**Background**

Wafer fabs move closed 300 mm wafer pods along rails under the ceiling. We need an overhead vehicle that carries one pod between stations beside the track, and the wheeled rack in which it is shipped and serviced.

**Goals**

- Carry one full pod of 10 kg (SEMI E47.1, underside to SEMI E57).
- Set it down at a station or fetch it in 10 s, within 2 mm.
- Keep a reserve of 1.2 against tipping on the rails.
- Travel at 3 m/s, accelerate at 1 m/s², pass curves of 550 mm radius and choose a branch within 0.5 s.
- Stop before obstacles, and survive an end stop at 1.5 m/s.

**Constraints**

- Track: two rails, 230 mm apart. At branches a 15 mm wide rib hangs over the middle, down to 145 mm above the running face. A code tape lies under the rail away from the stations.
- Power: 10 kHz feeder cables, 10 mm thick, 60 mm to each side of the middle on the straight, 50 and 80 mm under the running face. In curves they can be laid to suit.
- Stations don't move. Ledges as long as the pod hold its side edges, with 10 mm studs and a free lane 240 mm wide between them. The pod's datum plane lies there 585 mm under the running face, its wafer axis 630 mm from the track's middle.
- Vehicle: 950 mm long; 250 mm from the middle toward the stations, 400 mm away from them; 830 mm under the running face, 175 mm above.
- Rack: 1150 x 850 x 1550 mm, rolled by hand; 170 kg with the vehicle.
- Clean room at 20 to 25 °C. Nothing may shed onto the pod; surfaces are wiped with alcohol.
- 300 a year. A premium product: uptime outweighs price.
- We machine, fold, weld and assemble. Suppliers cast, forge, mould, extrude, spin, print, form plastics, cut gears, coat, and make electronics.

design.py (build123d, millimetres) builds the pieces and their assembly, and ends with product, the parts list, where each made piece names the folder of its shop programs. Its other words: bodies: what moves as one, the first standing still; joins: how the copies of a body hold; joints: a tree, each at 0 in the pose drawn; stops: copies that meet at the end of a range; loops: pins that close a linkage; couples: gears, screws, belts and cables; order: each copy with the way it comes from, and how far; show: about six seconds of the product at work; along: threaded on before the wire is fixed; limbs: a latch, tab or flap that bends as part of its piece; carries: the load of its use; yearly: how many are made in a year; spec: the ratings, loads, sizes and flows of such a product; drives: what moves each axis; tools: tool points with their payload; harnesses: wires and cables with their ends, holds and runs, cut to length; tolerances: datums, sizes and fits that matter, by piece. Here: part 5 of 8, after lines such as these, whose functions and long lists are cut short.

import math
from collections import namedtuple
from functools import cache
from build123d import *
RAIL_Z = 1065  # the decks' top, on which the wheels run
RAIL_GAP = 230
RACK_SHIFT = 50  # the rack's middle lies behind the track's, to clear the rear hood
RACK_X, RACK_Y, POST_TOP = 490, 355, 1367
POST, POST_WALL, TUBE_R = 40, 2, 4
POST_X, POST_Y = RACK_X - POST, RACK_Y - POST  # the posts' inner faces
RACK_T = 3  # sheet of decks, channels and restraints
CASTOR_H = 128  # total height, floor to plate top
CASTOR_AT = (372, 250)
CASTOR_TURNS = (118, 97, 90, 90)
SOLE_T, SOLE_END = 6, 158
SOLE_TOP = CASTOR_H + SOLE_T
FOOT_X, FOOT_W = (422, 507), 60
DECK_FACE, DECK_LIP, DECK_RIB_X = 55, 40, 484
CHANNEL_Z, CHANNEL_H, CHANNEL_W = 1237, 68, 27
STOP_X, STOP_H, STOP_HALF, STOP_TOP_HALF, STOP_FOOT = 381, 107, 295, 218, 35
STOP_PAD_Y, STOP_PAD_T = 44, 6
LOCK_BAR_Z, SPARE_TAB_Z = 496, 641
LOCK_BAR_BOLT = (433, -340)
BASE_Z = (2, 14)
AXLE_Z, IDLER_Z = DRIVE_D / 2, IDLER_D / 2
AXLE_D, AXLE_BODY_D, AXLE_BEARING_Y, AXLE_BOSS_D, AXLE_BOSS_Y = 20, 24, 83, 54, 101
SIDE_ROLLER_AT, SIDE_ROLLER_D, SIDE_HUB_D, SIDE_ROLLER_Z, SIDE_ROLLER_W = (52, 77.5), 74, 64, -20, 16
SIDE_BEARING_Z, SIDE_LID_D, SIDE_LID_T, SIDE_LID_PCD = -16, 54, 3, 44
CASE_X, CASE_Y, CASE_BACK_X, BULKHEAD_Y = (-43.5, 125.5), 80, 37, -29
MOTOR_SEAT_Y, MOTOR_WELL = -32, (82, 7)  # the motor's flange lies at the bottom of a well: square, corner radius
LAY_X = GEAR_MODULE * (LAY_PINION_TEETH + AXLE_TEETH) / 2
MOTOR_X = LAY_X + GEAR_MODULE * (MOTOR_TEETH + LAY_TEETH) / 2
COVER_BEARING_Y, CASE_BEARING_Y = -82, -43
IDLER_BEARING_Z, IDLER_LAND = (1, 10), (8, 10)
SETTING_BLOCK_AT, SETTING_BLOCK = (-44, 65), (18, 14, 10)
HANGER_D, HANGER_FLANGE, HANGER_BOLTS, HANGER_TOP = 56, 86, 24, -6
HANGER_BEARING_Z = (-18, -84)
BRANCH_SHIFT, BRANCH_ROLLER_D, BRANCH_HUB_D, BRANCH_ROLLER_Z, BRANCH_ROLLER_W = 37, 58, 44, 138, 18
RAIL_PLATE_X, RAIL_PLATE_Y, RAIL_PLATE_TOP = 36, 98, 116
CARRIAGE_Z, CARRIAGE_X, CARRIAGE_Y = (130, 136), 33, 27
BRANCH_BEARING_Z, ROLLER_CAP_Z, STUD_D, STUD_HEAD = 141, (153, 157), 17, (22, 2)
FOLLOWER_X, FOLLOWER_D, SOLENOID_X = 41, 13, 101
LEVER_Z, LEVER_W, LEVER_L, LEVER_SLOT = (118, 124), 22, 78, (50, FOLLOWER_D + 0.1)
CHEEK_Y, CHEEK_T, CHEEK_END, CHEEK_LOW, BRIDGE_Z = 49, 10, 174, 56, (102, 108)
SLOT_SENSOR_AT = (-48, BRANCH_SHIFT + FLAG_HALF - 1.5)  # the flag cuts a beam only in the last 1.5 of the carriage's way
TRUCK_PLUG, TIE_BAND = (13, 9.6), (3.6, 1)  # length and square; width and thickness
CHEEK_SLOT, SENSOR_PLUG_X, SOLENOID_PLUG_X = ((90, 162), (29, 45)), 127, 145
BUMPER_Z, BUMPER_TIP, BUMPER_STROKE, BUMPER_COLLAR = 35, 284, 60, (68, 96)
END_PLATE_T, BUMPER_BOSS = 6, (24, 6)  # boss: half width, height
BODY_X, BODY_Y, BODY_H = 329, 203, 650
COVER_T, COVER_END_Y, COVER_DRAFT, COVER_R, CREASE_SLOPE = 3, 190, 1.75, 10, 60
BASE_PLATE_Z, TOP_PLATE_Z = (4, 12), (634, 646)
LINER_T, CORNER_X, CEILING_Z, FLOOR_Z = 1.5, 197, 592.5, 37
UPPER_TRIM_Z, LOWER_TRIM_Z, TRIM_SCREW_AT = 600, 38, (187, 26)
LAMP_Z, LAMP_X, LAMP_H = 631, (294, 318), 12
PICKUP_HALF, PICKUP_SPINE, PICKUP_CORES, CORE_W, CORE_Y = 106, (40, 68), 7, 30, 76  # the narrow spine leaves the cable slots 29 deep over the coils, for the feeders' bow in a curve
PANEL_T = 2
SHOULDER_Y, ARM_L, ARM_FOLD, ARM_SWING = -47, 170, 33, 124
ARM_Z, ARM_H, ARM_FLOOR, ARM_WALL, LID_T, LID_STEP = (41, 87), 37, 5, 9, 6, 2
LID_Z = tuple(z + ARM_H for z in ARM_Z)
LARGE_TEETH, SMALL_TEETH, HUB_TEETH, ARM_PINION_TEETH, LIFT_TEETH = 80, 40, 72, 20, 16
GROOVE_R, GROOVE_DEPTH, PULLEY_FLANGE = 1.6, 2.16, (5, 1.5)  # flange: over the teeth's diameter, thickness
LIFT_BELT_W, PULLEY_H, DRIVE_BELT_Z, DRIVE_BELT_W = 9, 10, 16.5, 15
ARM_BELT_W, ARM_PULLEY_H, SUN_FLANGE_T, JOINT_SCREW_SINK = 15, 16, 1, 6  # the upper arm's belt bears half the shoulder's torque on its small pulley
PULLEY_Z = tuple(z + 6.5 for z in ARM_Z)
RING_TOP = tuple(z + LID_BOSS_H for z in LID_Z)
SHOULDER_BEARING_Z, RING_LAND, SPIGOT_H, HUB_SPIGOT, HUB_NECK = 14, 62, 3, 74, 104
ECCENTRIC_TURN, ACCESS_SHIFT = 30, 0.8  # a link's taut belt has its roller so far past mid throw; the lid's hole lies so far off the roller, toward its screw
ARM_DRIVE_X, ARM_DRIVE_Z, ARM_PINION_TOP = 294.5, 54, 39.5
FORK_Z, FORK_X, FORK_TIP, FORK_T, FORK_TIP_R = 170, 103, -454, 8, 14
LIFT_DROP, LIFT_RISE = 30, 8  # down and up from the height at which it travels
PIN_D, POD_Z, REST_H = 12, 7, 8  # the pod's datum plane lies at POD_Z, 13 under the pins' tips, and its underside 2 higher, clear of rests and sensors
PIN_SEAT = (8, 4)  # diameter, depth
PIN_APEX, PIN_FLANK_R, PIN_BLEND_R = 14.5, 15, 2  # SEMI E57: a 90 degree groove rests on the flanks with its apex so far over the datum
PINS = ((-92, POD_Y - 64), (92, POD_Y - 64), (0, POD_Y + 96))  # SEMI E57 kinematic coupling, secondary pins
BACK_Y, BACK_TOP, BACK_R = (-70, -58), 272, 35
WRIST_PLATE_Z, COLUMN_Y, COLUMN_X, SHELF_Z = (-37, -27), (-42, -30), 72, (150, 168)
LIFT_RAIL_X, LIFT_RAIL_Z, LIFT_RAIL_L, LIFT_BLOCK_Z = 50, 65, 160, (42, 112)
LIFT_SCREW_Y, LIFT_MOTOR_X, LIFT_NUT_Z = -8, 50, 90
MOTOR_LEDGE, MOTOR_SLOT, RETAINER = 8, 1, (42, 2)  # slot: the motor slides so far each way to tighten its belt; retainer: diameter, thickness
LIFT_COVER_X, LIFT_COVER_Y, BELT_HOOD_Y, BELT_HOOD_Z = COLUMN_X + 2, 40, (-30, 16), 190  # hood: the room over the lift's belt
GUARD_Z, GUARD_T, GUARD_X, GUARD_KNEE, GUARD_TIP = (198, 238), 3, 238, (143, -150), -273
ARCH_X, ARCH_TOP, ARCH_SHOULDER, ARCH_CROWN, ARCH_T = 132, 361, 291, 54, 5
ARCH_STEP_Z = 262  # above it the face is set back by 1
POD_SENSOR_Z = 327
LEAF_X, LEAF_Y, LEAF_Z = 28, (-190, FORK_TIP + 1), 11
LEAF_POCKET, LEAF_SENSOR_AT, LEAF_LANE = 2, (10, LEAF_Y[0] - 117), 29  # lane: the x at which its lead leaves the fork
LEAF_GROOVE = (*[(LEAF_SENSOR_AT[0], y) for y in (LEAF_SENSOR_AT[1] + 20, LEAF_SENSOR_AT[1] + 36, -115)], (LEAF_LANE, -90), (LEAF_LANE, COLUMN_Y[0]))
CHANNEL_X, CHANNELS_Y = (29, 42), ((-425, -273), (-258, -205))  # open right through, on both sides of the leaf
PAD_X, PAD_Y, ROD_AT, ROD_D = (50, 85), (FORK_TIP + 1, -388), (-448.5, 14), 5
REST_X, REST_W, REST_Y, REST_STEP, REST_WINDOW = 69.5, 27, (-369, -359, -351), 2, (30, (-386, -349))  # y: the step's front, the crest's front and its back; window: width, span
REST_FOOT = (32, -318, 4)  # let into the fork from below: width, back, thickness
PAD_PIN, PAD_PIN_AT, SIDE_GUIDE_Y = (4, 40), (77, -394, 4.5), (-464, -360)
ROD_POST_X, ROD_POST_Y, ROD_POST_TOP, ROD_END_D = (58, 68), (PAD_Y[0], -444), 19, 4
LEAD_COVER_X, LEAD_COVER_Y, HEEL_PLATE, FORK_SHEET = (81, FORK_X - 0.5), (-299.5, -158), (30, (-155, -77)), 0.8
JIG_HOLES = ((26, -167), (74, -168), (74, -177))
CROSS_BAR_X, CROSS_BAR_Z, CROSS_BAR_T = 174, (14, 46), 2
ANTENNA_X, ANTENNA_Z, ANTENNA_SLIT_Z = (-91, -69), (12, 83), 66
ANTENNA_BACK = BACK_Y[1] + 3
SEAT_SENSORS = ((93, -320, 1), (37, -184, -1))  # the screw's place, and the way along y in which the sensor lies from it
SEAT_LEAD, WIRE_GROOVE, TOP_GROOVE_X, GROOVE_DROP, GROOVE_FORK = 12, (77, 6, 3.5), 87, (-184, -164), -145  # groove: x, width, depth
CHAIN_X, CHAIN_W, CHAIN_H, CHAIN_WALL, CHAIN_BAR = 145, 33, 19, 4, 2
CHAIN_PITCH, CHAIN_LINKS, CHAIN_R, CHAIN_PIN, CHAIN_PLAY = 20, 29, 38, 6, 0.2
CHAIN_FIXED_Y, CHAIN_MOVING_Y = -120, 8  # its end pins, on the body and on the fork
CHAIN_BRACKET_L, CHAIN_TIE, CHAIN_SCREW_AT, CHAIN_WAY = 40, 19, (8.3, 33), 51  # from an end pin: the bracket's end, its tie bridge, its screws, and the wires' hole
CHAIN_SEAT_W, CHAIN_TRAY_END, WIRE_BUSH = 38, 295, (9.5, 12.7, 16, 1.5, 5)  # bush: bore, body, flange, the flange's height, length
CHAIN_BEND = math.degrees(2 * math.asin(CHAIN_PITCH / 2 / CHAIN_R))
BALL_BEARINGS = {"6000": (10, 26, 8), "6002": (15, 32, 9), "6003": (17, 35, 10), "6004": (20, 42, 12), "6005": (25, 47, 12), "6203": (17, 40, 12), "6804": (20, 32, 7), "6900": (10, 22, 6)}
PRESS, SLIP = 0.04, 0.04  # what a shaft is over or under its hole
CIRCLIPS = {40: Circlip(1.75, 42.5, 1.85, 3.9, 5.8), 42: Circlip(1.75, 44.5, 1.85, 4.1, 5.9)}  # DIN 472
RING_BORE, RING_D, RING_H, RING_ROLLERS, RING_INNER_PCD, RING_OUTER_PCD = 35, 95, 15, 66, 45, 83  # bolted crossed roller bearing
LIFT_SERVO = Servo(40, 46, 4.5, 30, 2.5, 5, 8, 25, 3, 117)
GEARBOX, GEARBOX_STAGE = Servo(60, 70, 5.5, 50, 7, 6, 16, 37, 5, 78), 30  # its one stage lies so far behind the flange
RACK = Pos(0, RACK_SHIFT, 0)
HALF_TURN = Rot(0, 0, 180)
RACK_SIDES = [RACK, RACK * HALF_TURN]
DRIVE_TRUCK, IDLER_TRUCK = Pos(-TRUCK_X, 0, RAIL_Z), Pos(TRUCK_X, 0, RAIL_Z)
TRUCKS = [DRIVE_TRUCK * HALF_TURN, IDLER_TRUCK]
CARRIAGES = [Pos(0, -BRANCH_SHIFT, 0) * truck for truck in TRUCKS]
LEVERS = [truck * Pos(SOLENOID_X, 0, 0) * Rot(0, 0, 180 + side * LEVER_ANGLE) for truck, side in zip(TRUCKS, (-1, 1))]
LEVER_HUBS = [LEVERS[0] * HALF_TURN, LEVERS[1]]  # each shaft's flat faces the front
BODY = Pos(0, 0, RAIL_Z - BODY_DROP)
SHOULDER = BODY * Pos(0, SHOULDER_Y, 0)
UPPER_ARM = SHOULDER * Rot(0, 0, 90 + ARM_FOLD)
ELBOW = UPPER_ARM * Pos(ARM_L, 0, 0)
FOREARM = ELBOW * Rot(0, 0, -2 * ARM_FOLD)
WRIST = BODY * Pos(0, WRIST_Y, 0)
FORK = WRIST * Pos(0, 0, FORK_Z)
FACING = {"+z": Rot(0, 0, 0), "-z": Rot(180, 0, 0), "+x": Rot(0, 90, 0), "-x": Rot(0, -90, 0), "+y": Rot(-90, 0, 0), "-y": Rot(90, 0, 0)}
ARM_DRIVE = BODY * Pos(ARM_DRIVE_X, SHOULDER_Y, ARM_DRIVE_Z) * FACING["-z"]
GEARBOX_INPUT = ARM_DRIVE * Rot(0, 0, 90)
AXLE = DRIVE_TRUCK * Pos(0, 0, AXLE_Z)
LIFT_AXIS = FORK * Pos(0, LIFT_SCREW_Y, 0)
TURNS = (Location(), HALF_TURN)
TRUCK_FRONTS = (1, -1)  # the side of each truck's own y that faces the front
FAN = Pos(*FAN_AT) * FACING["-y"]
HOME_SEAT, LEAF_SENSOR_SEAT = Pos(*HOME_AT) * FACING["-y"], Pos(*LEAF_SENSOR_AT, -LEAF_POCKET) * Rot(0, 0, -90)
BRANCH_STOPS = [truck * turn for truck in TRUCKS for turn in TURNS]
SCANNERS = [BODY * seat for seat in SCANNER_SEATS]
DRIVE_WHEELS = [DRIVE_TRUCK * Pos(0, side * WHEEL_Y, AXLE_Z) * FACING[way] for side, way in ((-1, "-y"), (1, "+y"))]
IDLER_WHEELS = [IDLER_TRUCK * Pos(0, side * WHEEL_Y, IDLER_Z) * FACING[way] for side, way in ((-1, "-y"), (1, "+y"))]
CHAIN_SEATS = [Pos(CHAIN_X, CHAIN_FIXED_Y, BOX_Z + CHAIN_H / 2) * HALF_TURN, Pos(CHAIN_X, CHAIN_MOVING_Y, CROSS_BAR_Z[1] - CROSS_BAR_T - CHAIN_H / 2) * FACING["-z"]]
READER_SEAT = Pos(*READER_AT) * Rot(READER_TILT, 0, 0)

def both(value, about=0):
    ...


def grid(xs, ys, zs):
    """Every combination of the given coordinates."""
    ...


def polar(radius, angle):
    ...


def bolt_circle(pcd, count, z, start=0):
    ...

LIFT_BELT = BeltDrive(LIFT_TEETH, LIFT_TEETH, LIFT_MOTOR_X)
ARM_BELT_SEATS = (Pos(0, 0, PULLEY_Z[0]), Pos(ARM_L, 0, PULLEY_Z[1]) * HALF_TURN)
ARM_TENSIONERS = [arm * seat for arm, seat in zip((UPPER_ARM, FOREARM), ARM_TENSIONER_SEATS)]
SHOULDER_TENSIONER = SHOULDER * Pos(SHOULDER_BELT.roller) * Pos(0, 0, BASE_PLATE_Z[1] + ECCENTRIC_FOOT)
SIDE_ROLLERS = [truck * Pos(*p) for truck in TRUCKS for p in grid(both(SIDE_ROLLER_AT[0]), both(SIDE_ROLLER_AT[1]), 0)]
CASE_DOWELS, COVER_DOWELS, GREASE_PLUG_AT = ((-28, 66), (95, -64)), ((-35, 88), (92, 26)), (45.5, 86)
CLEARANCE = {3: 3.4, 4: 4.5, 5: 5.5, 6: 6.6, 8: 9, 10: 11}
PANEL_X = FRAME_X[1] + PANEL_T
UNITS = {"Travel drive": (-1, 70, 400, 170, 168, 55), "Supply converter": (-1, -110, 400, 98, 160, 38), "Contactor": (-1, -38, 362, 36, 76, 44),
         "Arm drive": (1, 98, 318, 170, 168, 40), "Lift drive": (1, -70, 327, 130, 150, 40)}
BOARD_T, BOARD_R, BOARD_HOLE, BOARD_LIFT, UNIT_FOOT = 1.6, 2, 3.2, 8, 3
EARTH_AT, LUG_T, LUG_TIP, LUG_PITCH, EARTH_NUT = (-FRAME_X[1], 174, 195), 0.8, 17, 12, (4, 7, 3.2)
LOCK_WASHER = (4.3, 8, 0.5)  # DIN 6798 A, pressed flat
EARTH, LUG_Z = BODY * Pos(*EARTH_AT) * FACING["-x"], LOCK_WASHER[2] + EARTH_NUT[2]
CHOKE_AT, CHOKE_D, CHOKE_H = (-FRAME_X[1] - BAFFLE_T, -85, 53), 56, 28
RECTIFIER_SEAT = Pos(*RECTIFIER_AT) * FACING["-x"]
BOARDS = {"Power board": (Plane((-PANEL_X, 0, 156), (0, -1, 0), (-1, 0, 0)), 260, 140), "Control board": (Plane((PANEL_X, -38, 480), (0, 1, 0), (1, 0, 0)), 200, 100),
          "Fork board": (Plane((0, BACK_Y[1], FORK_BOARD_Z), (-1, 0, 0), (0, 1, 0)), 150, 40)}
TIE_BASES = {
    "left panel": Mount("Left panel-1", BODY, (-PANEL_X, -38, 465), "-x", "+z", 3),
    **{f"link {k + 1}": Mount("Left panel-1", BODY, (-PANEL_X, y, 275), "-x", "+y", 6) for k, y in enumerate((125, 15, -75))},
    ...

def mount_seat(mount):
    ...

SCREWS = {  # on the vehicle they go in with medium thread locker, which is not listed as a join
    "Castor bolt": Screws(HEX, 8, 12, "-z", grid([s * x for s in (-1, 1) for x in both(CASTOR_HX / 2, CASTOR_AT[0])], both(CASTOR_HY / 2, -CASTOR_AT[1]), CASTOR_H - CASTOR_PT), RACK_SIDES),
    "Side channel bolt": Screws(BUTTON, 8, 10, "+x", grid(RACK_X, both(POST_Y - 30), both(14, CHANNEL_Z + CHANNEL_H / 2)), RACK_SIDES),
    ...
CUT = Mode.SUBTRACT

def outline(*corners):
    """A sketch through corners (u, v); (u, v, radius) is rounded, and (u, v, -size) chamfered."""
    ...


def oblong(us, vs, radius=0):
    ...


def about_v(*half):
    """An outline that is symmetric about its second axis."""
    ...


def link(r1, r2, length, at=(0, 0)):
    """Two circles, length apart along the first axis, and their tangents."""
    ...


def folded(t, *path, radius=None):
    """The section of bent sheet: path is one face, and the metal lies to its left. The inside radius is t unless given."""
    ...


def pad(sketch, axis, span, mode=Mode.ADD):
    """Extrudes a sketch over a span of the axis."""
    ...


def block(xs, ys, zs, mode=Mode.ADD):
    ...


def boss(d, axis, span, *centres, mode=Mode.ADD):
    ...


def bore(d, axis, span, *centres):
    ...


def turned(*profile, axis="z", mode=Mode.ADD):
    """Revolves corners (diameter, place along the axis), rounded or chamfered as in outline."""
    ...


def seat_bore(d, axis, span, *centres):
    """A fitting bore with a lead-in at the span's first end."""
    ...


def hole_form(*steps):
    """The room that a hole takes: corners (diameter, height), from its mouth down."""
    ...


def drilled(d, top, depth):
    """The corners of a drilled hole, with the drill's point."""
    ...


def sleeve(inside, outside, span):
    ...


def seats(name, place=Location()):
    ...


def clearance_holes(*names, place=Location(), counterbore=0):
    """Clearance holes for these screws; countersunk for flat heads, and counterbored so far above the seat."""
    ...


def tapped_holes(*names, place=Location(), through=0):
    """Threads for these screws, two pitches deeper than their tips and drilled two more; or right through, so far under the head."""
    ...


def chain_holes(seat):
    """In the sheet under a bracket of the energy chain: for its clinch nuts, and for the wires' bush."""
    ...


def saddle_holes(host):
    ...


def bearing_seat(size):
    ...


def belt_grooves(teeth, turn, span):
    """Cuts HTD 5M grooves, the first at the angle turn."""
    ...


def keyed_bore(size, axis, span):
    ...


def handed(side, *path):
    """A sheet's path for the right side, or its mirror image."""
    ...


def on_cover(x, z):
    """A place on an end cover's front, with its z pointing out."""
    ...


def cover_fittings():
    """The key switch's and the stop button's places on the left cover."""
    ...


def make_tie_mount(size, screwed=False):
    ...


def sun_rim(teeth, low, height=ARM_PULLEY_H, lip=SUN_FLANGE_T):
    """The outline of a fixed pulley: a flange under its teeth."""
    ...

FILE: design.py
def make_lift_shelf():
    screw, motor = (0, LIFT_SCREW_Y), (LIFT_MOTOR_X, LIFT_SCREW_Y)
    with BuildPart() as shelf:
        pad(oblong(both(COLUMN_X), (COLUMN_Y[0] - 2, 16), 3), "z", SHELF_Z)
        pad(oblong((LIFT_MOTOR_X - 22, COLUMN_X + 10), (LIFT_SCREW_Y - 22, 30), 4), "z", (SHELF_Z[0], SHELF_Z[1] - MOTOR_LEDGE), CUT)
        for d, (x, y, *_) in [(LIFT_SERVO.spigot + 0.1, motor)] + [(CLEARANCE[4], p) for p in SCREWS["Lift motor screw"].points]:
            pad(oblong(both(d / 2 + MOTOR_SLOT, x), both(d / 2, y), d / 2), "z", SHELF_Z, CUT)
        bore(21, "z", SHELF_Z, screw)
        seat_bore(bearing_seat("6000"), "z", (SHELF_Z[1], SHELF_Z[0] + 2), screw)
        clearance_holes("Shelf screw", counterbore=9)
        tapped_holes("Retainer screw", place=Pos(*screw, SHELF_Z[1]))
        tapped_holes("Belt hood screw")
    return shelf.part


def make_ball_screw():
    with BuildPart() as screw:
        low, shoulder, top, journal = LIFT_NUT_Z - LIFT_DROP - 18, SHELF_Z[0] + 2, SHELF_Z[1] + 18, LIFT_SERVO.shaft - SLIP
        turned((0, low), (12, low), (12, shoulder), (10, shoulder), (10, top - 12), (journal, top - 12), (journal, top), (0, top))
        block((0, 4.7), both((LIFT_SERVO.key - SLIP) / 2), (top - 11, top - 1))
    return screw.part


def make_screw_lock_nut():
    with BuildPart() as nut:
        turned((10, 0), (13.5, 0), (18, 1.2), (18, 5.2, -0.3), (10, 5.2))
        with PolarLocations(9, 4):
            Box(3, 3, 12, mode=CUT)
    return nut.part


def make_ball_nut():
    with BuildPart() as nut:
        turned((12.1, -10), (40, -10), (40, 0), (24, 0), (24, 30), (12.1, 30))
        block(both(20), both(15), (-10, 30), Mode.INTERSECT)
        bore(4.5, "z", (-10, 0), *[p[:2] for p in bolt_circle(32, 4, 0, 45)])
    return nut.part


def make_nut_bracket():
    with BuildPart() as bracket:
        span = (LIFT_NUT_Z, LIFT_NUT_Z + 16)
        pad(about_v((22, BACK_Y[1]), (22, LIFT_SCREW_Y + 19, 6)), "z", span)
        seat_bore(24, "z", span, (0, LIFT_SCREW_Y))
        tapped_holes("Nut bracket screw", "Ball nut screw")
    return bracket.part


@cache
def make_lift_pulley():
    """One has its flange under the belt, the other over it."""
    teeth = (PULLEY_FLANGE[1], PULLEY_FLANGE[1] + PULLEY_H)
    with BuildPart() as pulley:
        turned((0, 0), *sun_rim(LIFT_TEETH, teeth[0], PULLEY_H, PULLEY_FLANGE[1]), (0, teeth[1]))
        belt_grooves(LIFT_TEETH, LIFT_BELT.first_groove, teeth)
        keyed_bore(LIFT_SERVO, "z", (teeth[1], 0))
        tapped_holes("Pulley set screw")
    return pulley.part


def make_bearing_retainer():
    with BuildPart() as retainer:
        sleeve(21, RETAINER[0], (0, RETAINER[1]))
        clearance_holes("Retainer screw")
    return retainer.part


def make_lift_cover():
    """An ear on each side closes an end of the belt hood."""
    x, y, foot, top = LIFT_COVER_X, LIFT_COVER_Y, WRIST_PLATE_Z[0], SHELF_Z[1]
    front, back, ear = BELT_HOOD_Y[0] + 0.3, BELT_HOOD_Y[1] - 0.3, BELT_HOOD_Z - 0.3
    with BuildPart() as cover:
        pad(folded(1, (x, COLUMN_Y[0]), (x, y), (-x, y), (-x, COLUMN_Y[0])), "z", (foot, ear))
        pad(outline((COLUMN_Y[0], foot), (y, foot), (y, top), (back, top), (back, ear, 1), (front, ear, 1), (front, top), (COLUMN_Y[0], top)), "x", both(x), Mode.INTERSECT)
        pad(oblong((2 * COLUMN_Y[0], 18), (2 * foot, 0), 6), "x", both(2, x), CUT)  # way for the fork's wires
        clearance_holes("Lift cover screw")
    return cover.part


def make_belt_hood():
    """Shuts the lift's belt and pulleys in, and roofs the lift cover."""
    (front, back), seat = BELT_HOOD_Y, SHELF_Z[1]
    with BuildPart() as hood:
        pad(folded(1, (COLUMN_Y[0] - 2, seat), (front, seat), (front, BELT_HOOD_Z), (back, BELT_HOOD_Z), (back, seat), (LIFT_COVER_Y, seat)), "x", both(LIFT_COVER_X))
        clearance_holes("Belt hood screw")
    return hood.part


# ---- Fork
def back_outline(low):
    return about_v((FORK_X, low), (FORK_X, BACK_TOP, BACK_R))


def sensor_slot():
    return outline(*[(x, ANTENNA_Z[0], 4) for x in ANTENNA_X], *[(x, ANTENNA_Z[1], 11) for x in reversed(ANTENNA_X)])


def antenna_window(span, slit):
    """Slit through to the edge, so that the metal round the antenna is no shorted turn."""
    pad(sensor_slot(), "y", span, CUT)
    block((-FORK_X, ANTENNA_X[1]), span, both(slit / 2, ANTENNA_SLIT_Z), CUT)


def make_back_plate():
    with BuildPart() as plate:
        pad(back_outline(0), "y", BACK_Y)
        pad(oblong(both(68), (146, 200), 10), "y", BACK_Y, CUT)
        pad(oblong(both(26), (30, 80), 10), "y", BACK_Y, CUT)
        clearance_holes("Lift block screw", "Nut bracket screw", counterbore=6)
        tapped_holes("Fork screw", "Back panel screw", "Reflector screw", "Heel stop screw", "Cross bar screw", "Fork board standoff", "Antenna screw")
        antenna_window(BACK_Y, 10)
        saddle_holes("Back plate")
        tapped_holes("Guard bar screw", through=20)
    return plate.part


def make_back_panel():
    with BuildPart() as panel:
        span = (BACK_Y[0] - 1, BACK_Y[0])
        pad(back_outline(0.5), "y", span)
        antenna_window(span, 1)
        clearance_holes("Back panel screw", "Guard bar screw", "Reflector screw", "Heel stop screw")
    return panel.part


def make_tag_antenna():
    """A coil on a ferrite core, which stands in a window right through the fork's back and reads the pod's radio tag."""
    with BuildPart() as antenna:
        pad(offset(sensor_slot(), -0.5, mode=Mode.PRIVATE), "y", (BACK_Y[0] - 2, ANTENNA_BACK))
        pad(oblong(ANTENNA_X, (ANTENNA_SLIT_Z, ANTENNA_Z[1] + 18), 2), "y", (BACK_Y[1], ANTENNA_BACK))  # lug
        clearance_holes("Antenna screw")
    return antenna.part


def wire_groove(path, span):
    points, radius = [Vector(*p) for p in path], WIRE_GROOVE[1] / 2
    for a, b in zip(points, points[1:]):
        pad(Plane(a, x_dir=b - a).location * link(radius, radius, (b - a).length), "z", span, CUT)

def make_fork_plate():
    with BuildPart() as fork:
        pad(about_v((FORK_X, FORK_TIP, FORK_TIP_R), (FORK_X, BACK_Y[1] + 2)), "z", (-FORK_T, 0))
        pad(oblong(both(CHANNEL_X[1]), (FORK_TIP - 10, LEAF_Y[0] + 1), 4), "z", (-LEAF_POCKET, 0), CUT)
        for side in (-1, 1):
            for ys in CHANNELS_Y:
                pad(oblong([side * x for x in CHANNEL_X], ys, 3), "z", (-FORK_T, 0), CUT)
            pad(oblong(both(REST_WINDOW[0] / 2, side * REST_X), REST_WINDOW[1], 3), "z", (-FORK_T, 0), CUT)
            pad(oblong(both(REST_FOOT[0] / 2 + 0.3, side * REST_X), (REST_Y[0] - 1, REST_FOOT[1] + 1), 3), "z", (-FORK_T, REST_FOOT[2] - FORK_T), CUT)
        seat_bore(PIN_SEAT[0], "z", (0, -PIN_SEAT[1]), *PINS)
        for x in both(65):
            pad(oblong(both(3, x), (-138, -115), 3), "z", (-FORK_T, 0), CUT)
        lane, _, depth = WIRE_GROOVE
        front, rear = [(x, y + toward * SEAT_LEAD) for x, y, toward in SEAT_SENSORS]
        drop, junction, below = [(TOP_GROOVE_X, y) for y in GROOVE_DROP], (lane, GROOVE_FORK), (-FORK_T, depth - FORK_T)
        grooves = (([front, (front[0], -292), (TOP_GROOVE_X, -286), drop[0]], (-depth, 0)), (drop, (-FORK_T, 0)), ([drop[1], junction, (lane, COLUMN_Y[0])], below), ([rear, junction], below))
        for side in (-1, 1):  # the sensors' wires lie in grooves under the lead covers, then underneath
            for path, span in grooves:
                wire_groove([(side * x, y) for x, y in path], span)
            bore(CLEARANCE[4], "z", (-FORK_T, 0), (side * rear[0], rear[1]))
            bore(4, "z", (-FORK_T, 0), *[(side * x, y) for x, y in JIG_HOLES])  # for the teaching jig
        pad(oblong(both(HEEL_PLATE[0] + 0.5), (HEEL_PLATE[1][0] - 0.5, HEEL_PLATE[1][1] + 0.5), 4), "z", (-FORK_SHEET, 0), CUT)
        wire_groove(LEAF_GROOVE[:2], (-FORK_T, 0))
        wire_groove(LEAF_GROOVE[1:], below)
        tapped_holes("Leaf sensor screw", place=LEAF_SENSOR_SEAT, through=12)
        clearance_holes("Fork screw", "Pin screw", "Rest screw")
        tapped_holes("Seat leaf screw", "Pad screw", "Seat sensor screw", "Lead cover screw", through=12)
        tapped_holes("Right side guide screw", "Left side guide screw")
    return fork.part


@cache
def make_lead_cover():
    with BuildPart() as cover:
        pad(oblong(LEAD_COVER_X, LEAD_COVER_Y, 1), "z", both(FORK_SHEET / 2))
        clearance_holes("Lead cover screw")
    return cover.part


def make_heel_plate():
    with BuildPart() as plate:
        pad(oblong(both(HEEL_PLATE[0]), HEEL_PLATE[1], 4), "z", (-FORK_SHEET, 0))
    return plate.part


@cache
def make_coupling_pin():  # SEMI E57
    """Its flanks touch the groove at 45 degrees, where a ball of its diameter would, and blend into shank and tip."""
    spigot, foot, radius = PIN_SEAT[0] - SLIP, 0.5 - PIN_SEAT[1], PIN_D / 2
    centre = Vector(0, POD_Z + PIN_APEX - radius * 2 ** 0.5) - Vector(*polar(PIN_FLANK_R - radius, 45))
    low, high = (math.degrees(math.acos((x - centre.X) / (PIN_FLANK_R - PIN_BLEND_R))) for x in (radius - PIN_BLEND_R, 0))
    shank, tip = (centre + Vector(*polar(PIN_FLANK_R - PIN_BLEND_R, turn)) for turn in (low, high))
    with BuildPart() as pin:
        with BuildSketch(Plane.XZ):
            with BuildLine():
                CenterArc(shank, PIN_BLEND_R, 0, low)
                CenterArc(centre, PIN_FLANK_R, low, high - low)
                top = CenterArc(tip, PIN_BLEND_R, high, 80 - high) @ 1
                Polyline(top, (0, top.Y), (0, 0), (radius, 0), (radius, shank.Y))
            make_face()
        revolve()
        turned((0, foot), (spigot, foot, -0.5), (spigot, 0), (0, 0))
        tapped_holes("Pin screw", place=Pos(*PINS[-1]).inverse())
    return pin.part


def make_seat_leaf():
    """A spring: a seated pod bends it down to the leaf sensor; the cross rod keeps its tip from rising."""
    with BuildPart() as leaf:
        root, tip = LEAF_Y
        pad(folded(0.8, (tip, LEAF_Z - 0.8), (root - 70, LEAF_Z - 0.8), (root - 18, -LEAF_POCKET), (root, -LEAF_POCKET), radius=4), "x", both(LEAF_X))
        clearance_holes("Seat leaf screw")
    return leaf.part


def make_front_pad(side):
    """Its post carries the cross rod, and slopes toward the pod to lead it onto the pins."""
    (front, back), top = ROD_POST_Y, ROD_POST_TOP
    with BuildPart() as rest:
        xs, lead = [side * x for x in PAD_X], (top - ROD_AT[1]) * math.tan(math.radians(30))
        pad(oblong(xs, PAD_Y, 3), "z", (0, REST_H))
        pad(outline((front, REST_H), (back, REST_H), (back, ROD_AT[1]), (back - lead, top), (front, top)), "x", [side * x for x in ROD_POST_X])
        bore(ROD_END_D, "x", xs, ROD_AT)
        add(Pos(side * PAD_PIN_AT[0], PAD_Y[1], PAD_PIN_AT[2]) * FACING["+y"] * hole_form(*drilled(PAD_PIN[0] - 0.1, 0, 8)), mode=CUT)
        clearance_holes("Pad screw", counterbore=5)
    return rest.part


def make_cross_rod():
    end = ROD_END_D + 2 * PRESS
    half = [(0, PAD_X[1]), (end, PAD_X[1], -0.3), (end, ROD_POST_X[0]), (ROD_D, ROD_POST_X[0])]  # its shoulders keep it between the pads' posts
    with BuildPart() as rod:
        turned(*half, *[(d, -z, *edge) for d, z, *edge in reversed(half)])
    return rod.part


@cache
def make_box_rest(side):
    """It stands up through the fork's window. With the front pad, which a pin keeps in line with it, it catches a pod that tips toward its door."""
    (front, crest, back), (width, heel, t), x = REST_Y, REST_FOOT, side * REST_X
    with BuildPart() as rest:
        pad(oblong(both(width / 2, x), (front, heel), 2), "z", (-FORK_T, t - FORK_T))
        pad(outline((front, t - FORK_T), (back, t - FORK_T), (back, REST_H), (crest + 3 * math.tan(math.radians(30)), REST_H), (crest, REST_H - 3), (crest, REST_STEP), (front, REST_STEP)), "x", both(REST_W / 2, x))
        bore(PAD_PIN[0] + 0.2, "y", (crest, back), (side * PAD_PIN_AT[0], PAD_PIN_AT[2]))
        tapped_holes("Rest screw", through=12)
    return rest.part


@cache
def make_seat_sensor():
    with BuildPart() as sensor:
        block(both(4), (-4, 4), (0, 2))
        pad(oblong(both(5), (-20, -4), 1), "z", (0, REST_H))
        bore(3.2, "z", (0, 2))
    return sensor.part


@cache
def make_side_guide():
    front, back = SIDE_GUIDE_Y
    with BuildPart() as guide:
        pad(outline((front, -FORK_T), (back, -FORK_T), (back, 8, 3), (front + 22, 8, 3), (front, 0)), "x", both(1))
        clearance_holes("Right side guide screw", place=Pos(-FORK_X - 1, 0, 0))
    return guide.part


def make_guard_bar():
    with BuildPart() as bar:
        half = [(GUARD_X, GUARD_TIP), (GUARD_X, GUARD_KNEE[1]), (GUARD_KNEE[0], BACK_Y[0] - 1)]
        pad(folded(GUARD_T, *half, *handed(-1, *half)), "z", GUARD_Z)
        clearance_holes("Guard bar screw", "Arch screw")
    return bar.part


@cache
def make_guard_pad():
    with BuildPart() as cushion:
        pad(oblong((GUARD_TIP, GUARD_TIP + 50), GUARD_Z, 2), "x", both(1.5))
    return cushion.part


def make_sensor_arch():
    span, gap = (BACK_Y[0] - 1, BACK_Y[0] - 1 + ARCH_T), FORK_X + 1
    with BuildPart() as arch:
        pad(about_v((ARCH_X, GUARD_Z[0]), (ARCH_X, ARCH_SHOULDER, 8), (ARCH_CROWN, ARCH_TOP, 8)), "y", span)
        pad(about_v((gap, 0), (gap, BACK_TOP + 5, BACK_R)), "y", span, CUT)
        block(both(ARCH_X), (span[0], BACK_Y[0]), (ARCH_STEP_Z, ARCH_TOP), CUT)
        pad(oblong(both(12), both(12, POD_SENSOR_Z), 3), "y", span, CUT)
        tapped_holes("Arch screw")
        clearance_holes("Pod sensor screw")
        bore(CLEARANCE[3], "y", span, (48, 339), (54, 310), (75, 290), (102, 283))  # for cable ties
    return arch.part


def make_pod_sensor():
    face = BACK_Y[0] - 1 + ARCH_T
    with BuildPart() as sensor:
        pad(oblong(both(35), (POD_SENSOR_Z - 14, ARCH_TOP + 5), 4), "y", (face, face + 20))
        pad(oblong(both(11), both(11, POD_SENSOR_Z), 3), "y", (face - ARCH_T, face))
        bore(7, "y", (face - ARCH_T, face - ARCH_T + 1), (-5, POD_SENSOR_Z + 3), (5, POD_SENSOR_Z + 3))
        pad(oblong(both(9), (POD_SENSOR_Z - 9, POD_SENSOR_Z - 3), 1), "y", (face - ARCH_T, face - ARCH_T + 1), CUT)  # receiver's window
        tapped_holes("Pod sensor screw")
    return sensor.part


def make_reflector():
    with BuildPart() as reflector:
        pad(oblong((39, 81), (15, 50), 2), "y", (BACK_Y[0] - 4, BACK_Y[0] - 1))
        clearance_holes("Reflector screw")
    return reflector.part


def make_heel_stop():
    with BuildPart() as stop:
        pad(oblong(both(31), (5, 19), 2), "y", (BACK_Y[0] - 5, BACK_Y[0] - 1))
        clearance_holes("Heel stop screw")
    return stop.part


def make_cable_arm(side):
    """The right one tows the energy chain."""
    (low, high), front = CROSS_BAR_Z, BACK_Y[1]
    with BuildPart() as arm:
        pad(folded(CROSS_BAR_T, (front + 24, high), (front, high), (front, low)), "x", (side * 91.5, side * CROSS_BAR_X))
        clearance_holes("Cross bar screw")
        bore(4.5, "y", (front, front + CROSS_BAR_T), (side * 114, 28), (side * 133, 26), (side * 168, 22))  # for cable ties
        if side > 0:
            pad(oblong(both(CHAIN_SEAT_W / 2, CHAIN_X), (front + 12, CHAIN_MOVING_Y - CHAIN_H / 2), 4), "z", (high - CROSS_BAR_T, high))
            chain_holes(CHAIN_SEATS[1])
            tapped_holes("Cable guide screw")
    return arm.part


def chain_walls(length):
    block(both(CHAIN_W / 2), (0, length), both(CHAIN_H / 2))
    block(both(CHAIN_W / 2 - CHAIN_WALL), (0, length), both(CHAIN_H / 2), CUT)


def chain_knuckle(y, pins):
    """Half of a joint in both walls: the inner leaves with their pins, or the outer ones with their eyes."""
    outside, middle, inside = (CHAIN_W / 2 - share * CHAIN_WALL for share in (0, 0.5, 1))
    for side in (-1, 1):
        face = side * (middle - CHAIN_PLAY / 2 if pins else middle + CHAIN_PLAY / 2)
        bore(CHAIN_H + 4 * CHAIN_PLAY, "x", (face, side * (outside if pins else inside)), (y, 0))
        boss(CHAIN_H, "x", (face, side * (inside if pins else outside)), (y, 0))
        if pins:
            boss(CHAIN_PIN, "x", (face, side * outside), (y, 0))
        else:
            bore(CHAIN_PIN + 2 * CHAIN_PLAY, "x", (face, side * outside), (y, 0))


def make_chain_link():
    """Its outer bar all but meets the next link's when the chain is straight, and its inner bar at the least radius."""
    xs, half = both(CHAIN_W / 2 - CHAIN_WALL), CHAIN_H / 2
    with BuildPart() as chain:
        chain_walls(CHAIN_PITCH)
        chain_knuckle(0, pins=False)
        chain_knuckle(CHAIN_PITCH, pins=True)
        for side, gap in ((-1, CHAIN_PLAY), (1, CHAIN_PLAY + half * math.tan(math.radians(CHAIN_BEND / 2)))):
            block(xs, (gap, CHAIN_PITCH - gap), (side * half, side * (half - CHAIN_BAR)))
    return chain.part


def make_chain_bracket(pins):
    floor = CHAIN_BAR - CHAIN_H / 2
    with BuildPart() as bracket:
        chain_walls(CHAIN_BRACKET_L)
        chain_knuckle(0, pins)
        block(both(CHAIN_W / 2 - CHAIN_WALL), (CHAIN_BAR, CHAIN_BRACKET_L), (floor - CHAIN_BAR, floor))
        add(Pos(0, CHAIN_TIE, floor) * Rot(0, 0, 90) * make_tie_mount((12, 9, 5)))
        clearance_holes("Chain screw")
    return bracket.part


def make_wire_bush():
    inside, body, flange, height, length = WIRE_BUSH
    with BuildPart() as bush:
        turned((inside, -length, 0.5), (body + 2 * PRESS, -length, -0.5), (body + 2 * PRESS, 0), (flange, 0), (flange, height), (inside, height, 1))
    return bush.part


def make_cable_guide():
    with BuildPart() as guide:
        pad(outline((120, 30), (172, 30), (172, 149, 60), (106, 149), (106, 100), (120, 100)), "y", (BACK_Y[1] - 1.5, BACK_Y[1]))
        clearance_holes("Cable guide screw")
    return guide.part


# ---- Where each copy stands
DECK_EDGES = (-RAIL_GAP / 2 - RACK_SHIFT, -RAIL_GAP / 2 + RACK_SHIFT)
CASTORS = [RACK * Pos(x, y, CASTOR_H) for y in both(CASTOR_AT[1]) for x in both(CASTOR_AT[0])]
CASTOR_FORKS = [castor * Rot(0, 0, turn) for castor, turn in zip(CASTORS, CASTOR_TURNS)]
TRAVEL_MOTOR = AXLE * Pos(MOTOR_X, MOTOR_SEAT_Y, 0) * FACING["-y"]
BUMPER = IDLER_TRUCK * Pos(0, 0, BUMPER_Z) * FACING["+x"]
PICKUP = BODY * Pos(0, 0, TOP_PLATE_Z[1] + PICKUP_SPINE[1] / 2)
COILS = [PICKUP, PICKUP * FACING["-z"]]
ARM_MOTOR = ARM_DRIVE * Pos(0, 0, -GEARBOX.length) * Rot(0, 0, 90)
KEY_SWITCH, STOP_BUTTON = (BODY * at for at in cover_fittings())
FRONT_CHEEKS = [truck * Pos(0, front * CHEEK_Y, 0) for truck, front in zip(TRUCKS, TRUCK_FRONTS)]
SENSOR_TIE, SOLENOID_TIE = (CHEEK_T, CHEEK_SLOT[1][0] + TRUCK_PLUG[1] - BASE_Z[1] - 2), (CHEEK_T + TRUCK_PLUG[1], CHEEK_LOW - CHEEK_SLOT[1][1])
PLUG_PAIRS = [cheek * at for cheek, front in zip(FRONT_CHEEKS, TRUCK_FRONTS)
              for at in (Pos(SENSOR_PLUG_X, 0, CHEEK_SLOT[1][0] + TRUCK_PLUG[1] / 2), Pos(SOLENOID_PLUG_X, -front * SOLENOID_TIE[0] / 2, CHEEK_LOW - TRUCK_PLUG[1] / 2) * HALF_TURN)]
HANGER_BEARINGS = [truck * Pos(0, 0, z) for truck in TRUCKS for z in HANGER_BEARING_Z]
SIDE_ROLLER_BEARINGS = [roller * Pos(0, 0, SIDE_BEARING_Z) for roller in SIDE_ROLLERS]
AXLE_BEARINGS = [AXLE * Pos(0, -AXLE_BEARING_Y, 0) * FACING["-y"], AXLE * Pos(0, AXLE_BEARING_Y, 0) * FACING["+y"]]
GEAR_BEARINGS = [AXLE * Pos(LAY_X, CASE_BEARING_Y, 0) * FACING["+y"], AXLE * Pos(LAY_X, COVER_BEARING_Y, 0) * FACING["-y"]]
IDLER_BEARINGS = [wheel * Pos(0, 0, z) for wheel in IDLER_WHEELS for z in IDLER_BEARING_Z]
BRANCH_BEARINGS = [carriage * Pos(0, 0, BRANCH_BEARING_Z) for carriage in CARRIAGES]
SCREW_BEARINGS = [LIFT_AXIS * Pos(0, 0, SHELF_Z[0] + z) for z in (2, 10)]
TENSION_BEARINGS = [at * Pos(0, 0, z) for at in (*ARM_TENSIONERS, SHOULDER_TENSIONER) for z in (0, PULLEY_H)]


def on_panel(side, y, z):
    return BODY * Pos(side * PANEL_X, y, z) * TURNS[side < 0]


def under(name, depth):
    """Places so far under the heads of these screws, with z toward their tips."""
    return [seat * Pos(0, 0, -depth) * FACING["-z"] for module in SCREWS[name].modules for seat in seats(name, module)]


AT = {
    "Rack post": [side * Pos(x, POST / 2 - RACK_Y, SOLE_TOP) for side in RACK_SIDES for x in both(RACK_X - POST / 2)],
    "Post cap": [RACK * Pos(RACK_X - POST / 2, POST / 2 - RACK_Y, POST_TOP)],
    "Bottom tube": [side * Pos(0, POST / 2 - RACK_Y, SOLE_TOP + POST / 2) for side in RACK_SIDES],
    "Stacking foot": [side * Pos(x, -RACK_Y + 12, CASTOR_H - POST / 2) for side in RACK_SIDES for x in both(sum(FOOT_X) / 2)],
    "Sole plate": [side * Pos(0, 0, CASTOR_H + SOLE_T / 2) * Rot(0, flip, 0) for side in RACK_SIDES for flip in (180, 0)],
    "Post gusset": [side * Pos(x, -POST_Y, SOLE_TOP) for side in RACK_SIDES for x in both(POST_X + 6)],
    "Front deck": [RACK_SIDES[0] * Pos(0, 0, RAIL_Z)],
    "Rear deck": [RACK_SIDES[1] * Pos(0, 0, RAIL_Z)],
    "Deck nut": under("Stop plate bolt", 2 * RACK_T),
    "Tie nut": under("Tie bolt", SOLE_T + RACK_T),
    "Fork clamp nut": under("Fork clamp screw", 2 * RACK_T),
    "Front deck rib": [RACK_SIDES[0] * Pos(x, 0, RAIL_Z) for x in both(DECK_RIB_X)],
    "Rear deck rib": [RACK_SIDES[1] * Pos(x, 0, RAIL_Z) for x in both(DECK_RIB_X)],
    "Channel tab": [side * turn * Pos(RACK_X - RACK_T, POST_Y, 0) for side in (Pos(0, 0, CHANNEL_Z + CHANNEL_H / 2) * s for s in RACK_SIDES) for turn in (HALF_TURN, FACING["-z"])],
    "Bar tab": [RACK * Pos(x, LOCK_BAR_BOLT[1], z) * Rot(0, 0, 180 * (x < 0)) for x in both(POST_X) for z in (LOCK_BAR_Z, SPARE_TAB_Z)],
    "Side channel": [side * Pos(0, 0, CHANNEL_Z) for side in RACK_SIDES],
    "Bottom tie": [side * Pos(0, 0, CASTOR_H) for side in RACK_SIDES],
    "Guide bar": [RACK * Pos(0, 0, CHANNEL_Z)],
    "Stop plate": [side * Pos(0, 0, RAIL_Z) for side in RACK_SIDES],
    "Stop pad": [turn * Pos(STOP_X, y, RAIL_Z) for turn in TURNS for y in both(STOP_PAD_Y)],
    "Lock bar": [RACK * Pos(0, 0, LOCK_BAR_Z)],
    "Fork clamp": [RACK * Pos(0, 0, LOCK_BAR_Z)],
    "Castor plate": CASTORS,
    "Castor fork": CASTOR_FORKS,
    "Castor wheel": CASTOR_FORKS,
    "Drive truck base": TRUCKS[:1],
    "Idler truck base": TRUCKS[1:],
    "King pin": TRUCKS,
    "King pin spacer": [truck * Pos(0, 0, HANGER_TOP) for truck in TRUCKS],
    "King pin nut": [truck * Pos(0, 0, HANGER_BEARING_Z[1]) for truck in TRUCKS],
    "Hanger sleeve": [truck * Pos(0, 0, HANGER_BEARING_Z[1] + 12) for truck in TRUCKS],
    "Hanger housing": TRUCKS,
    "Hanger bearing inner": HANGER_BEARINGS,
    "Hanger bearing outer": HANGER_BEARINGS,
    "Side roller hub": [roller * Pos(0, 0, SIDE_ROLLER_Z) for roller in SIDE_ROLLERS],
    "Side roller tyre": [roller * Pos(0, 0, SIDE_ROLLER_Z) for roller in SIDE_ROLLERS],
    "Side roller lid": [roller * Pos(0, 0, SIDE_ROLLER_Z) for roller in SIDE_ROLLERS],
    "Side roller spacer": SIDE_ROLLERS,
    "Side roller washer": SIDE_ROLLERS,
    "Side roller bearing inner": SIDE_ROLLER_BEARINGS,
    "Side roller bearing outer": SIDE_ROLLER_BEARINGS,
    "Gear case": [DRIVE_TRUCK],
    "Gear cover": [DRIVE_TRUCK],
    "Gear gasket": [DRIVE_TRUCK],
    "Case dowel": [DRIVE_TRUCK * Pos(*p, BASE_Z[1] - 9) for p in CASE_DOWELS],
    "Cover dowel": [DRIVE_TRUCK * Pos(x, -CASE_Y - 3.5, z) * FACING["+y"] for x, z in COVER_DOWELS],
    "Grease plug": [DRIVE_TRUCK * Pos(GREASE_PLUG_AT[0], BULKHEAD_Y - 1, GREASE_PLUG_AT[1]) * FACING["+y"]],
    "Travel motor housing": [TRAVEL_MOTOR],
    "Travel motor cap": [TRAVEL_MOTOR],
    "Travel motor shaft": [TRAVEL_MOTOR],
    "Motor pinion": [AXLE * Pos(MOTOR_X, 0, 0)],
    "Layshaft": [AXLE * Pos(LAY_X, 0, 0)],
    "Lay gear": [AXLE * Pos(LAY_X, 0, 0)],
    "Lay key": [AXLE * Pos(LAY_X, 0, 0)],
    "Axle gear": [AXLE],
    "Axle key": [AXLE],
    "Drive axle": [AXLE],
    "Axle bearing inner": AXLE_BEARINGS,
    "Axle bearing outer": AXLE_BEARINGS,
    "Axle circlip": [at * Pos(0, 0, BALL_BEARINGS["6004"][2]) for at in AXLE_BEARINGS],
    "Gear bearing inner": GEAR_BEARINGS,
    "Gear bearing outer": GEAR_BEARINGS,
    "Lay wave washer": [GEAR_BEARINGS[1] * Pos(0, 0, BALL_BEARINGS["6900"][2])],
    "Drive wheel hub": DRIVE_WHEELS,
    "Drive tyre": DRIVE_WHEELS,
    "Locking bush": DRIVE_WHEELS,
    "Drip tray": [DRIVE_TRUCK],
    "Earthing brush": [DRIVE_TRUCK],
    "Idler housing": [IDLER_TRUCK],
    "Setting block": [IDLER_TRUCK * Pos(SETTING_BLOCK_AT[0], y, BASE_Z[1]) for y in both(SETTING_BLOCK_AT[1])],
    "Idler axle": [IDLER_TRUCK * Pos(0, 0, IDLER_Z)],
    "Idler wheel hub": IDLER_WHEELS,
    "Idler tyre": [at * Rot(0, 0, turn) for at, turn in zip(IDLER_WHEELS, both(90))],
    "Idler bearing inner": IDLER_BEARINGS,
    "Idler bearing outer": IDLER_BEARINGS,
    "Idler spacer": [at * Pos(0, 0, IDLER_LAND[0]) for at in IDLER_WHEELS],
    "Axle cap": IDLER_WHEELS,
    "Rail plate": TRUCKS,
    "Branch rail": [truck * Pos(0, 0, RAIL_PLATE_TOP) for truck in TRUCKS],
    "Branch block": [carriage * Pos(0, 0, RAIL_PLATE_TOP) for carriage in CARRIAGES],
    "Stop block": BRANCH_STOPS,
    "Buffer plate": BRANCH_STOPS,
    "Buffer": BRANCH_STOPS,
    "Branch carriage": CARRIAGES,
    "Roller stud": CARRIAGES,
    "Branch roller hub": [carriage * Pos(0, 0, BRANCH_ROLLER_Z) for carriage in CARRIAGES],
    "Branch roller tyre": [carriage * Pos(0, 0, BRANCH_ROLLER_Z) for carriage in CARRIAGES],
    "Branch bearing inner": BRANCH_BEARINGS,
    "Branch bearing outer": BRANCH_BEARINGS,
    "Branch circlip": [at * Pos(0, 0, -CIRCLIPS[40].thickness) for at in BRANCH_BEARINGS],
    "Roller cap": CARRIAGES,
    "Cam follower": [carriage * Pos(FOLLOWER_X, 0, CARRIAGE_Z[0]) for carriage in CARRIAGES],
    "Follower nut": [carriage * Pos(FOLLOWER_X, 0, CARRIAGE_Z[1]) for carriage in CARRIAGES],
    "Sensor flag": CARRIAGES,
    "Slot sensor": [truck * Pos(SLOT_SENSOR_AT[0], y, RAIL_PLATE_TOP) * Rot(0, 0, 180 * (y < 0)) for truck in TRUCKS for y in both(SLOT_SENSOR_AT[1])],
    "Solenoid cheek": [truck * Pos(0, y, 0) for truck in TRUCKS for y in both(CHEEK_Y)],
    "Truck plug": [pair * turn for pair in PLUG_PAIRS for turn in TURNS],
    "Sensor plug tie": [cheek * Pos(x, 0, BASE_Z[1] + 2 + SENSOR_TIE[1] / 2) * TURNS[front > 0] for cheek, front in zip(FRONT_CHEEKS, TRUCK_FRONTS) for x in both(7, SENSOR_PLUG_X)],
    "Solenoid plug tie": [cheek * Pos(x, -front * TRUCK_PLUG[1] / 2, CHEEK_LOW - SOLENOID_TIE[1] / 2) * TURNS[front < 0] for cheek, front in zip(FRONT_CHEEKS, TRUCK_FRONTS) for x in both(7, SOLENOID_PLUG_X)],
    "Solenoid bridge": TRUCKS,
    "Tail plate": TRUCKS[:1],
    "Bumper plate": TRUCKS[1:],
    "Solenoid case": [truck * Pos(SOLENOID_X, 0, BRIDGE_Z[0]) for truck in TRUCKS],
    "Solenoid shaft": LEVER_HUBS,
    "Branch lever": [LEVERS[0] * Pos(0, 0, sum(LEVER_Z)) * Rot(180, 0, 0), LEVERS[1]],  # the drive truck's is turned over
    "Lever nut": [hub * Pos(0, LEVER_W / 2, sum(LEVER_Z) / 2) * FACING["+y"] for hub in LEVER_HUBS],
    "Bumper body": [BUMPER],
    "Bumper rod": [BUMPER],
    "Bumper cap": [BUMPER],
    "Bumper collar": [BUMPER],
    "Bumper nut": [BUMPER * Pos(0, 0, z) * Rot(0, 0, 30) for z in (CHEEK_END - BUMPER_BOSS[1] - 6, CHEEK_END + END_PLATE_T, BUMPER_COLLAR[1])],
    "Base plate": [BODY],
    "Counterweight": [BODY],
    "Top plate": [BODY],
    "Cable stay": [BODY * turn for turn in TURNS],
    "Left end frame": [BODY],
    "Right end frame": [BODY],
    "Left rear post": [BODY],
    "Right rear post": [BODY],
    "Left bay liner": [BODY],
    "Right bay liner": [BODY],
    "Left corner liner": [BODY],
    "Right corner liner": [BODY],
    "Front floor": [BODY],
    "Rear floor": [BODY],
    "Front floor box": [BODY],
    "Rear floor box": [BODY],
    "Ceiling": [BODY],
    "Ceiling pad": [BODY * Pos(0, 0, CEILING_Z)],
    "Reader bracket": [BODY],
    "Reader cradle": [BODY],
    "Code reader": [BODY * READER_SEAT],
    "Track reader": [BODY],
    "Home bracket": [BODY],
    "Home sensor": [BODY * HOME_SEAT],
    "Left end cover": [BODY],
    "Right end cover": [BODY],
    "Cover shim": [BODY * Pos(x, y, z) * FACING[SCREWS[name].way] for name, z in (("Cover top screw", TOP_PLATE_Z[1]), ("Cover bottom screw", BASE_PLATE_Z[0])) for x, y, _ in SCREWS[name].points],
    "Rear hood": [BODY],
    "Hood handle": [BODY],
    "Key switch": [KEY_SWITCH],
    "Panel nut": [fitting * Pos(0, 0, -COVER_T) * FACING["-z"] for fitting in (KEY_SWITCH, STOP_BUTTON)],
    "Corner lamp": [BODY * on_cover(x, LAMP_Z) for x in both(sum(LAMP_X) / 2)],
    "Upper trim": [BODY],
    "Station link": [BODY],
    "Lower trim": [BODY],
    "Trim block": [BODY * Pos(x, 0, 0) for x in both(TRIM_SCREW_AT[0])],
    "Trim cup": [BODY * Pos(x, -BODY_Y, TRIM_SCREW_AT[1]) * FACING["-y"] for x in both(TRIM_SCREW_AT[0])],
    "Scanner base": SCANNERS,
    "Scanner hood": SCANNERS,
    "Scanner guard": SCANNERS,
    "Scanner mount": SCANNERS,
    "Nose washer": under("Nose screw", 0),
    "Pickup spine": [PICKUP],

    "Pickup core": [PICKUP * turn * Pos(CORE_W * (k - PICKUP_CORES // 2), 0, 0) for turn in TURNS for k in range(PICKUP_CORES)],
    "Coil former": COILS,
    "Pickup coil": COILS,
    "Coil potting": COILS,
    "Pickup shield": [PICKUP * Pos(0, 0, PICKUP_SPINE[1] / 2)],
    "Pickup guard": [BODY * turn for turn in TURNS],
    "Left panel": [BODY],
    "Right panel": [BODY],
    "Unit nut": under("Left unit screw", UNIT_FOOT + PANEL_T) + under("Right unit screw", UNIT_FOOT + PANEL_T),
    "Travel drive": [on_panel(*UNITS["Travel drive"][:3])],
    "Supply converter": [on_panel(*UNITS["Supply converter"][:3])],
    "Contactor": [on_panel(*UNITS["Contactor"][:3])],
    "Arm drive": [on_panel(*UNITS["Arm drive"][:3])],
    "Lift drive": [on_panel(*UNITS["Lift drive"][:3])],
    "Power board": [BODY * BOARDS["Power board"][0].offset(BOARD_LIFT).location],
    "Control board": [BODY * BOARDS["Control board"][0].offset(BOARD_LIFT).location],
    "Fork board": [FORK * BOARDS["Fork board"][0].offset(BOARD_LIFT).location],
    "Link choke": [BODY * Pos(*CHOKE_AT) * FACING["-x"]],
    "Rectifier": [BODY * RECTIFIER_SEAT],
    "Fire baffle": [BODY],
    "Earth lock washer": [EARTH * Pos(0, 0, z) for z in (0, LUG_Z + LUG_T)],
    "Earth nut": [EARTH * Pos(0, 0, z + LOCK_WASHER[2]) for z in (0, LUG_Z + LUG_T)],
    "Earth lug": [EARTH * Pos(0, 0, LUG_Z)],
    "Fan plate": [BODY * FAN],
    "Fan duct": [BODY],
    "Fan frame": [BODY * FAN],
    "Fan rotor": [BODY * FAN],
    "Stop button body": [STOP_BUTTON],
    "Stop button head": [STOP_BUTTON],
    "Tie saddle": SCREWS["Saddle screw"].modules,
    "Tie base": [mount.module * mount_seat(mount) for mount in TIE_BASES.values()],
    "Arm drive bracket": [BODY],
    "Gearbox housing": [ARM_DRIVE],
    "Gearbox output": [ARM_DRIVE],
    "Gearbox input": [GEARBOX_INPUT],
    "Arm motor housing": [ARM_MOTOR * HALF_TURN],
    "Arm motor shaft": [ARM_MOTOR],
    "Arm pinion": [SHOULDER * Pos(ARM_DRIVE_X, 0, 0)],
    "Shoulder belt": [SHOULDER * Pos(0, 0, DRIVE_BELT_Z)],
    "Shoulder shim": [SHOULDER],
    "Arm bearing inner": [SHOULDER * Pos(0, 0, SHOULDER_BEARING_Z), FOREARM * Pos(0, 0, RING_TOP[0] - RING_H), WRIST * Pos(0, 0, RING_TOP[1] - RING_H)],
    "Arm bearing outer": [UPPER_ARM * Pos(0, 0, SHOULDER_BEARING_Z), ELBOW * Pos(0, 0, RING_TOP[0] - RING_H), FOREARM * Pos(ARM_L, 0, RING_TOP[1] - RING_H)],
    "Shoulder hub": [UPPER_ARM],
    "Shoulder sun": [SHOULDER],
    "Upper arm": [UPPER_ARM],
    "Upper arm lid": [UPPER_ARM * Pos(0, 0, LID_Z[0])],
    "Arm belt": [arm * seat * Pos(0, 0, ARM_PULLEY_H / 2) * FACING[up] * Pos(0, 0, -ARM_BELT_W / 2) for arm, seat, up in zip((UPPER_ARM, FOREARM), ARM_BELT_SEATS, ("+z", "-z"))],
    "Elbow post": [ELBOW],
    "Elbow pulley": [FOREARM * Pos(0, 0, PULLEY_Z[0])],
    "Joint spacer": [FOREARM * Pos(0, 0, RING_TOP[0]), WRIST * Pos(0, 0, RING_TOP[1])],
    "Forearm": [FOREARM],
    "Forearm lid": [FOREARM * Pos(0, 0, LID_Z[1])],
    "Elbow sun": [ELBOW],
    "Wrist pulley": [WRIST * Pos(0, 0, PULLEY_Z[1])],
    "Arm eccentric": ARM_TENSIONERS,
    "Shoulder eccentric": [SHOULDER_TENSIONER],
    "Tension bearing inner": TENSION_BEARINGS,
    "Tension bearing outer": TENSION_BEARINGS,
    "Access cap": [at * Pos(-ACCESS_SHIFT, 0, LID_Z[0] + LID_T - PULLEY_Z[0]) for at in ARM_TENSIONERS],
    "Wrist plate": [FORK],
    "Lift column": [FORK],
    "Lift shelf": [FORK],
    "Lift rail": [FORK * Pos(x, COLUMN_Y[0], LIFT_RAIL_Z) * FACING["-y"] for x in both(LIFT_RAIL_X)],
    "Lift block": [FORK * Pos(*p) * FACING["-y"] for p in grid(both(LIFT_RAIL_X), COLUMN_Y[0], LIFT_BLOCK_Z)],
    "Ball screw": [LIFT_AXIS],
    "Ball nut": [LIFT_AXIS * Pos(0, 0, LIFT_NUT_Z)],
    "Screw bearing inner": SCREW_BEARINGS,
    "Screw bearing outer": SCREW_BEARINGS,
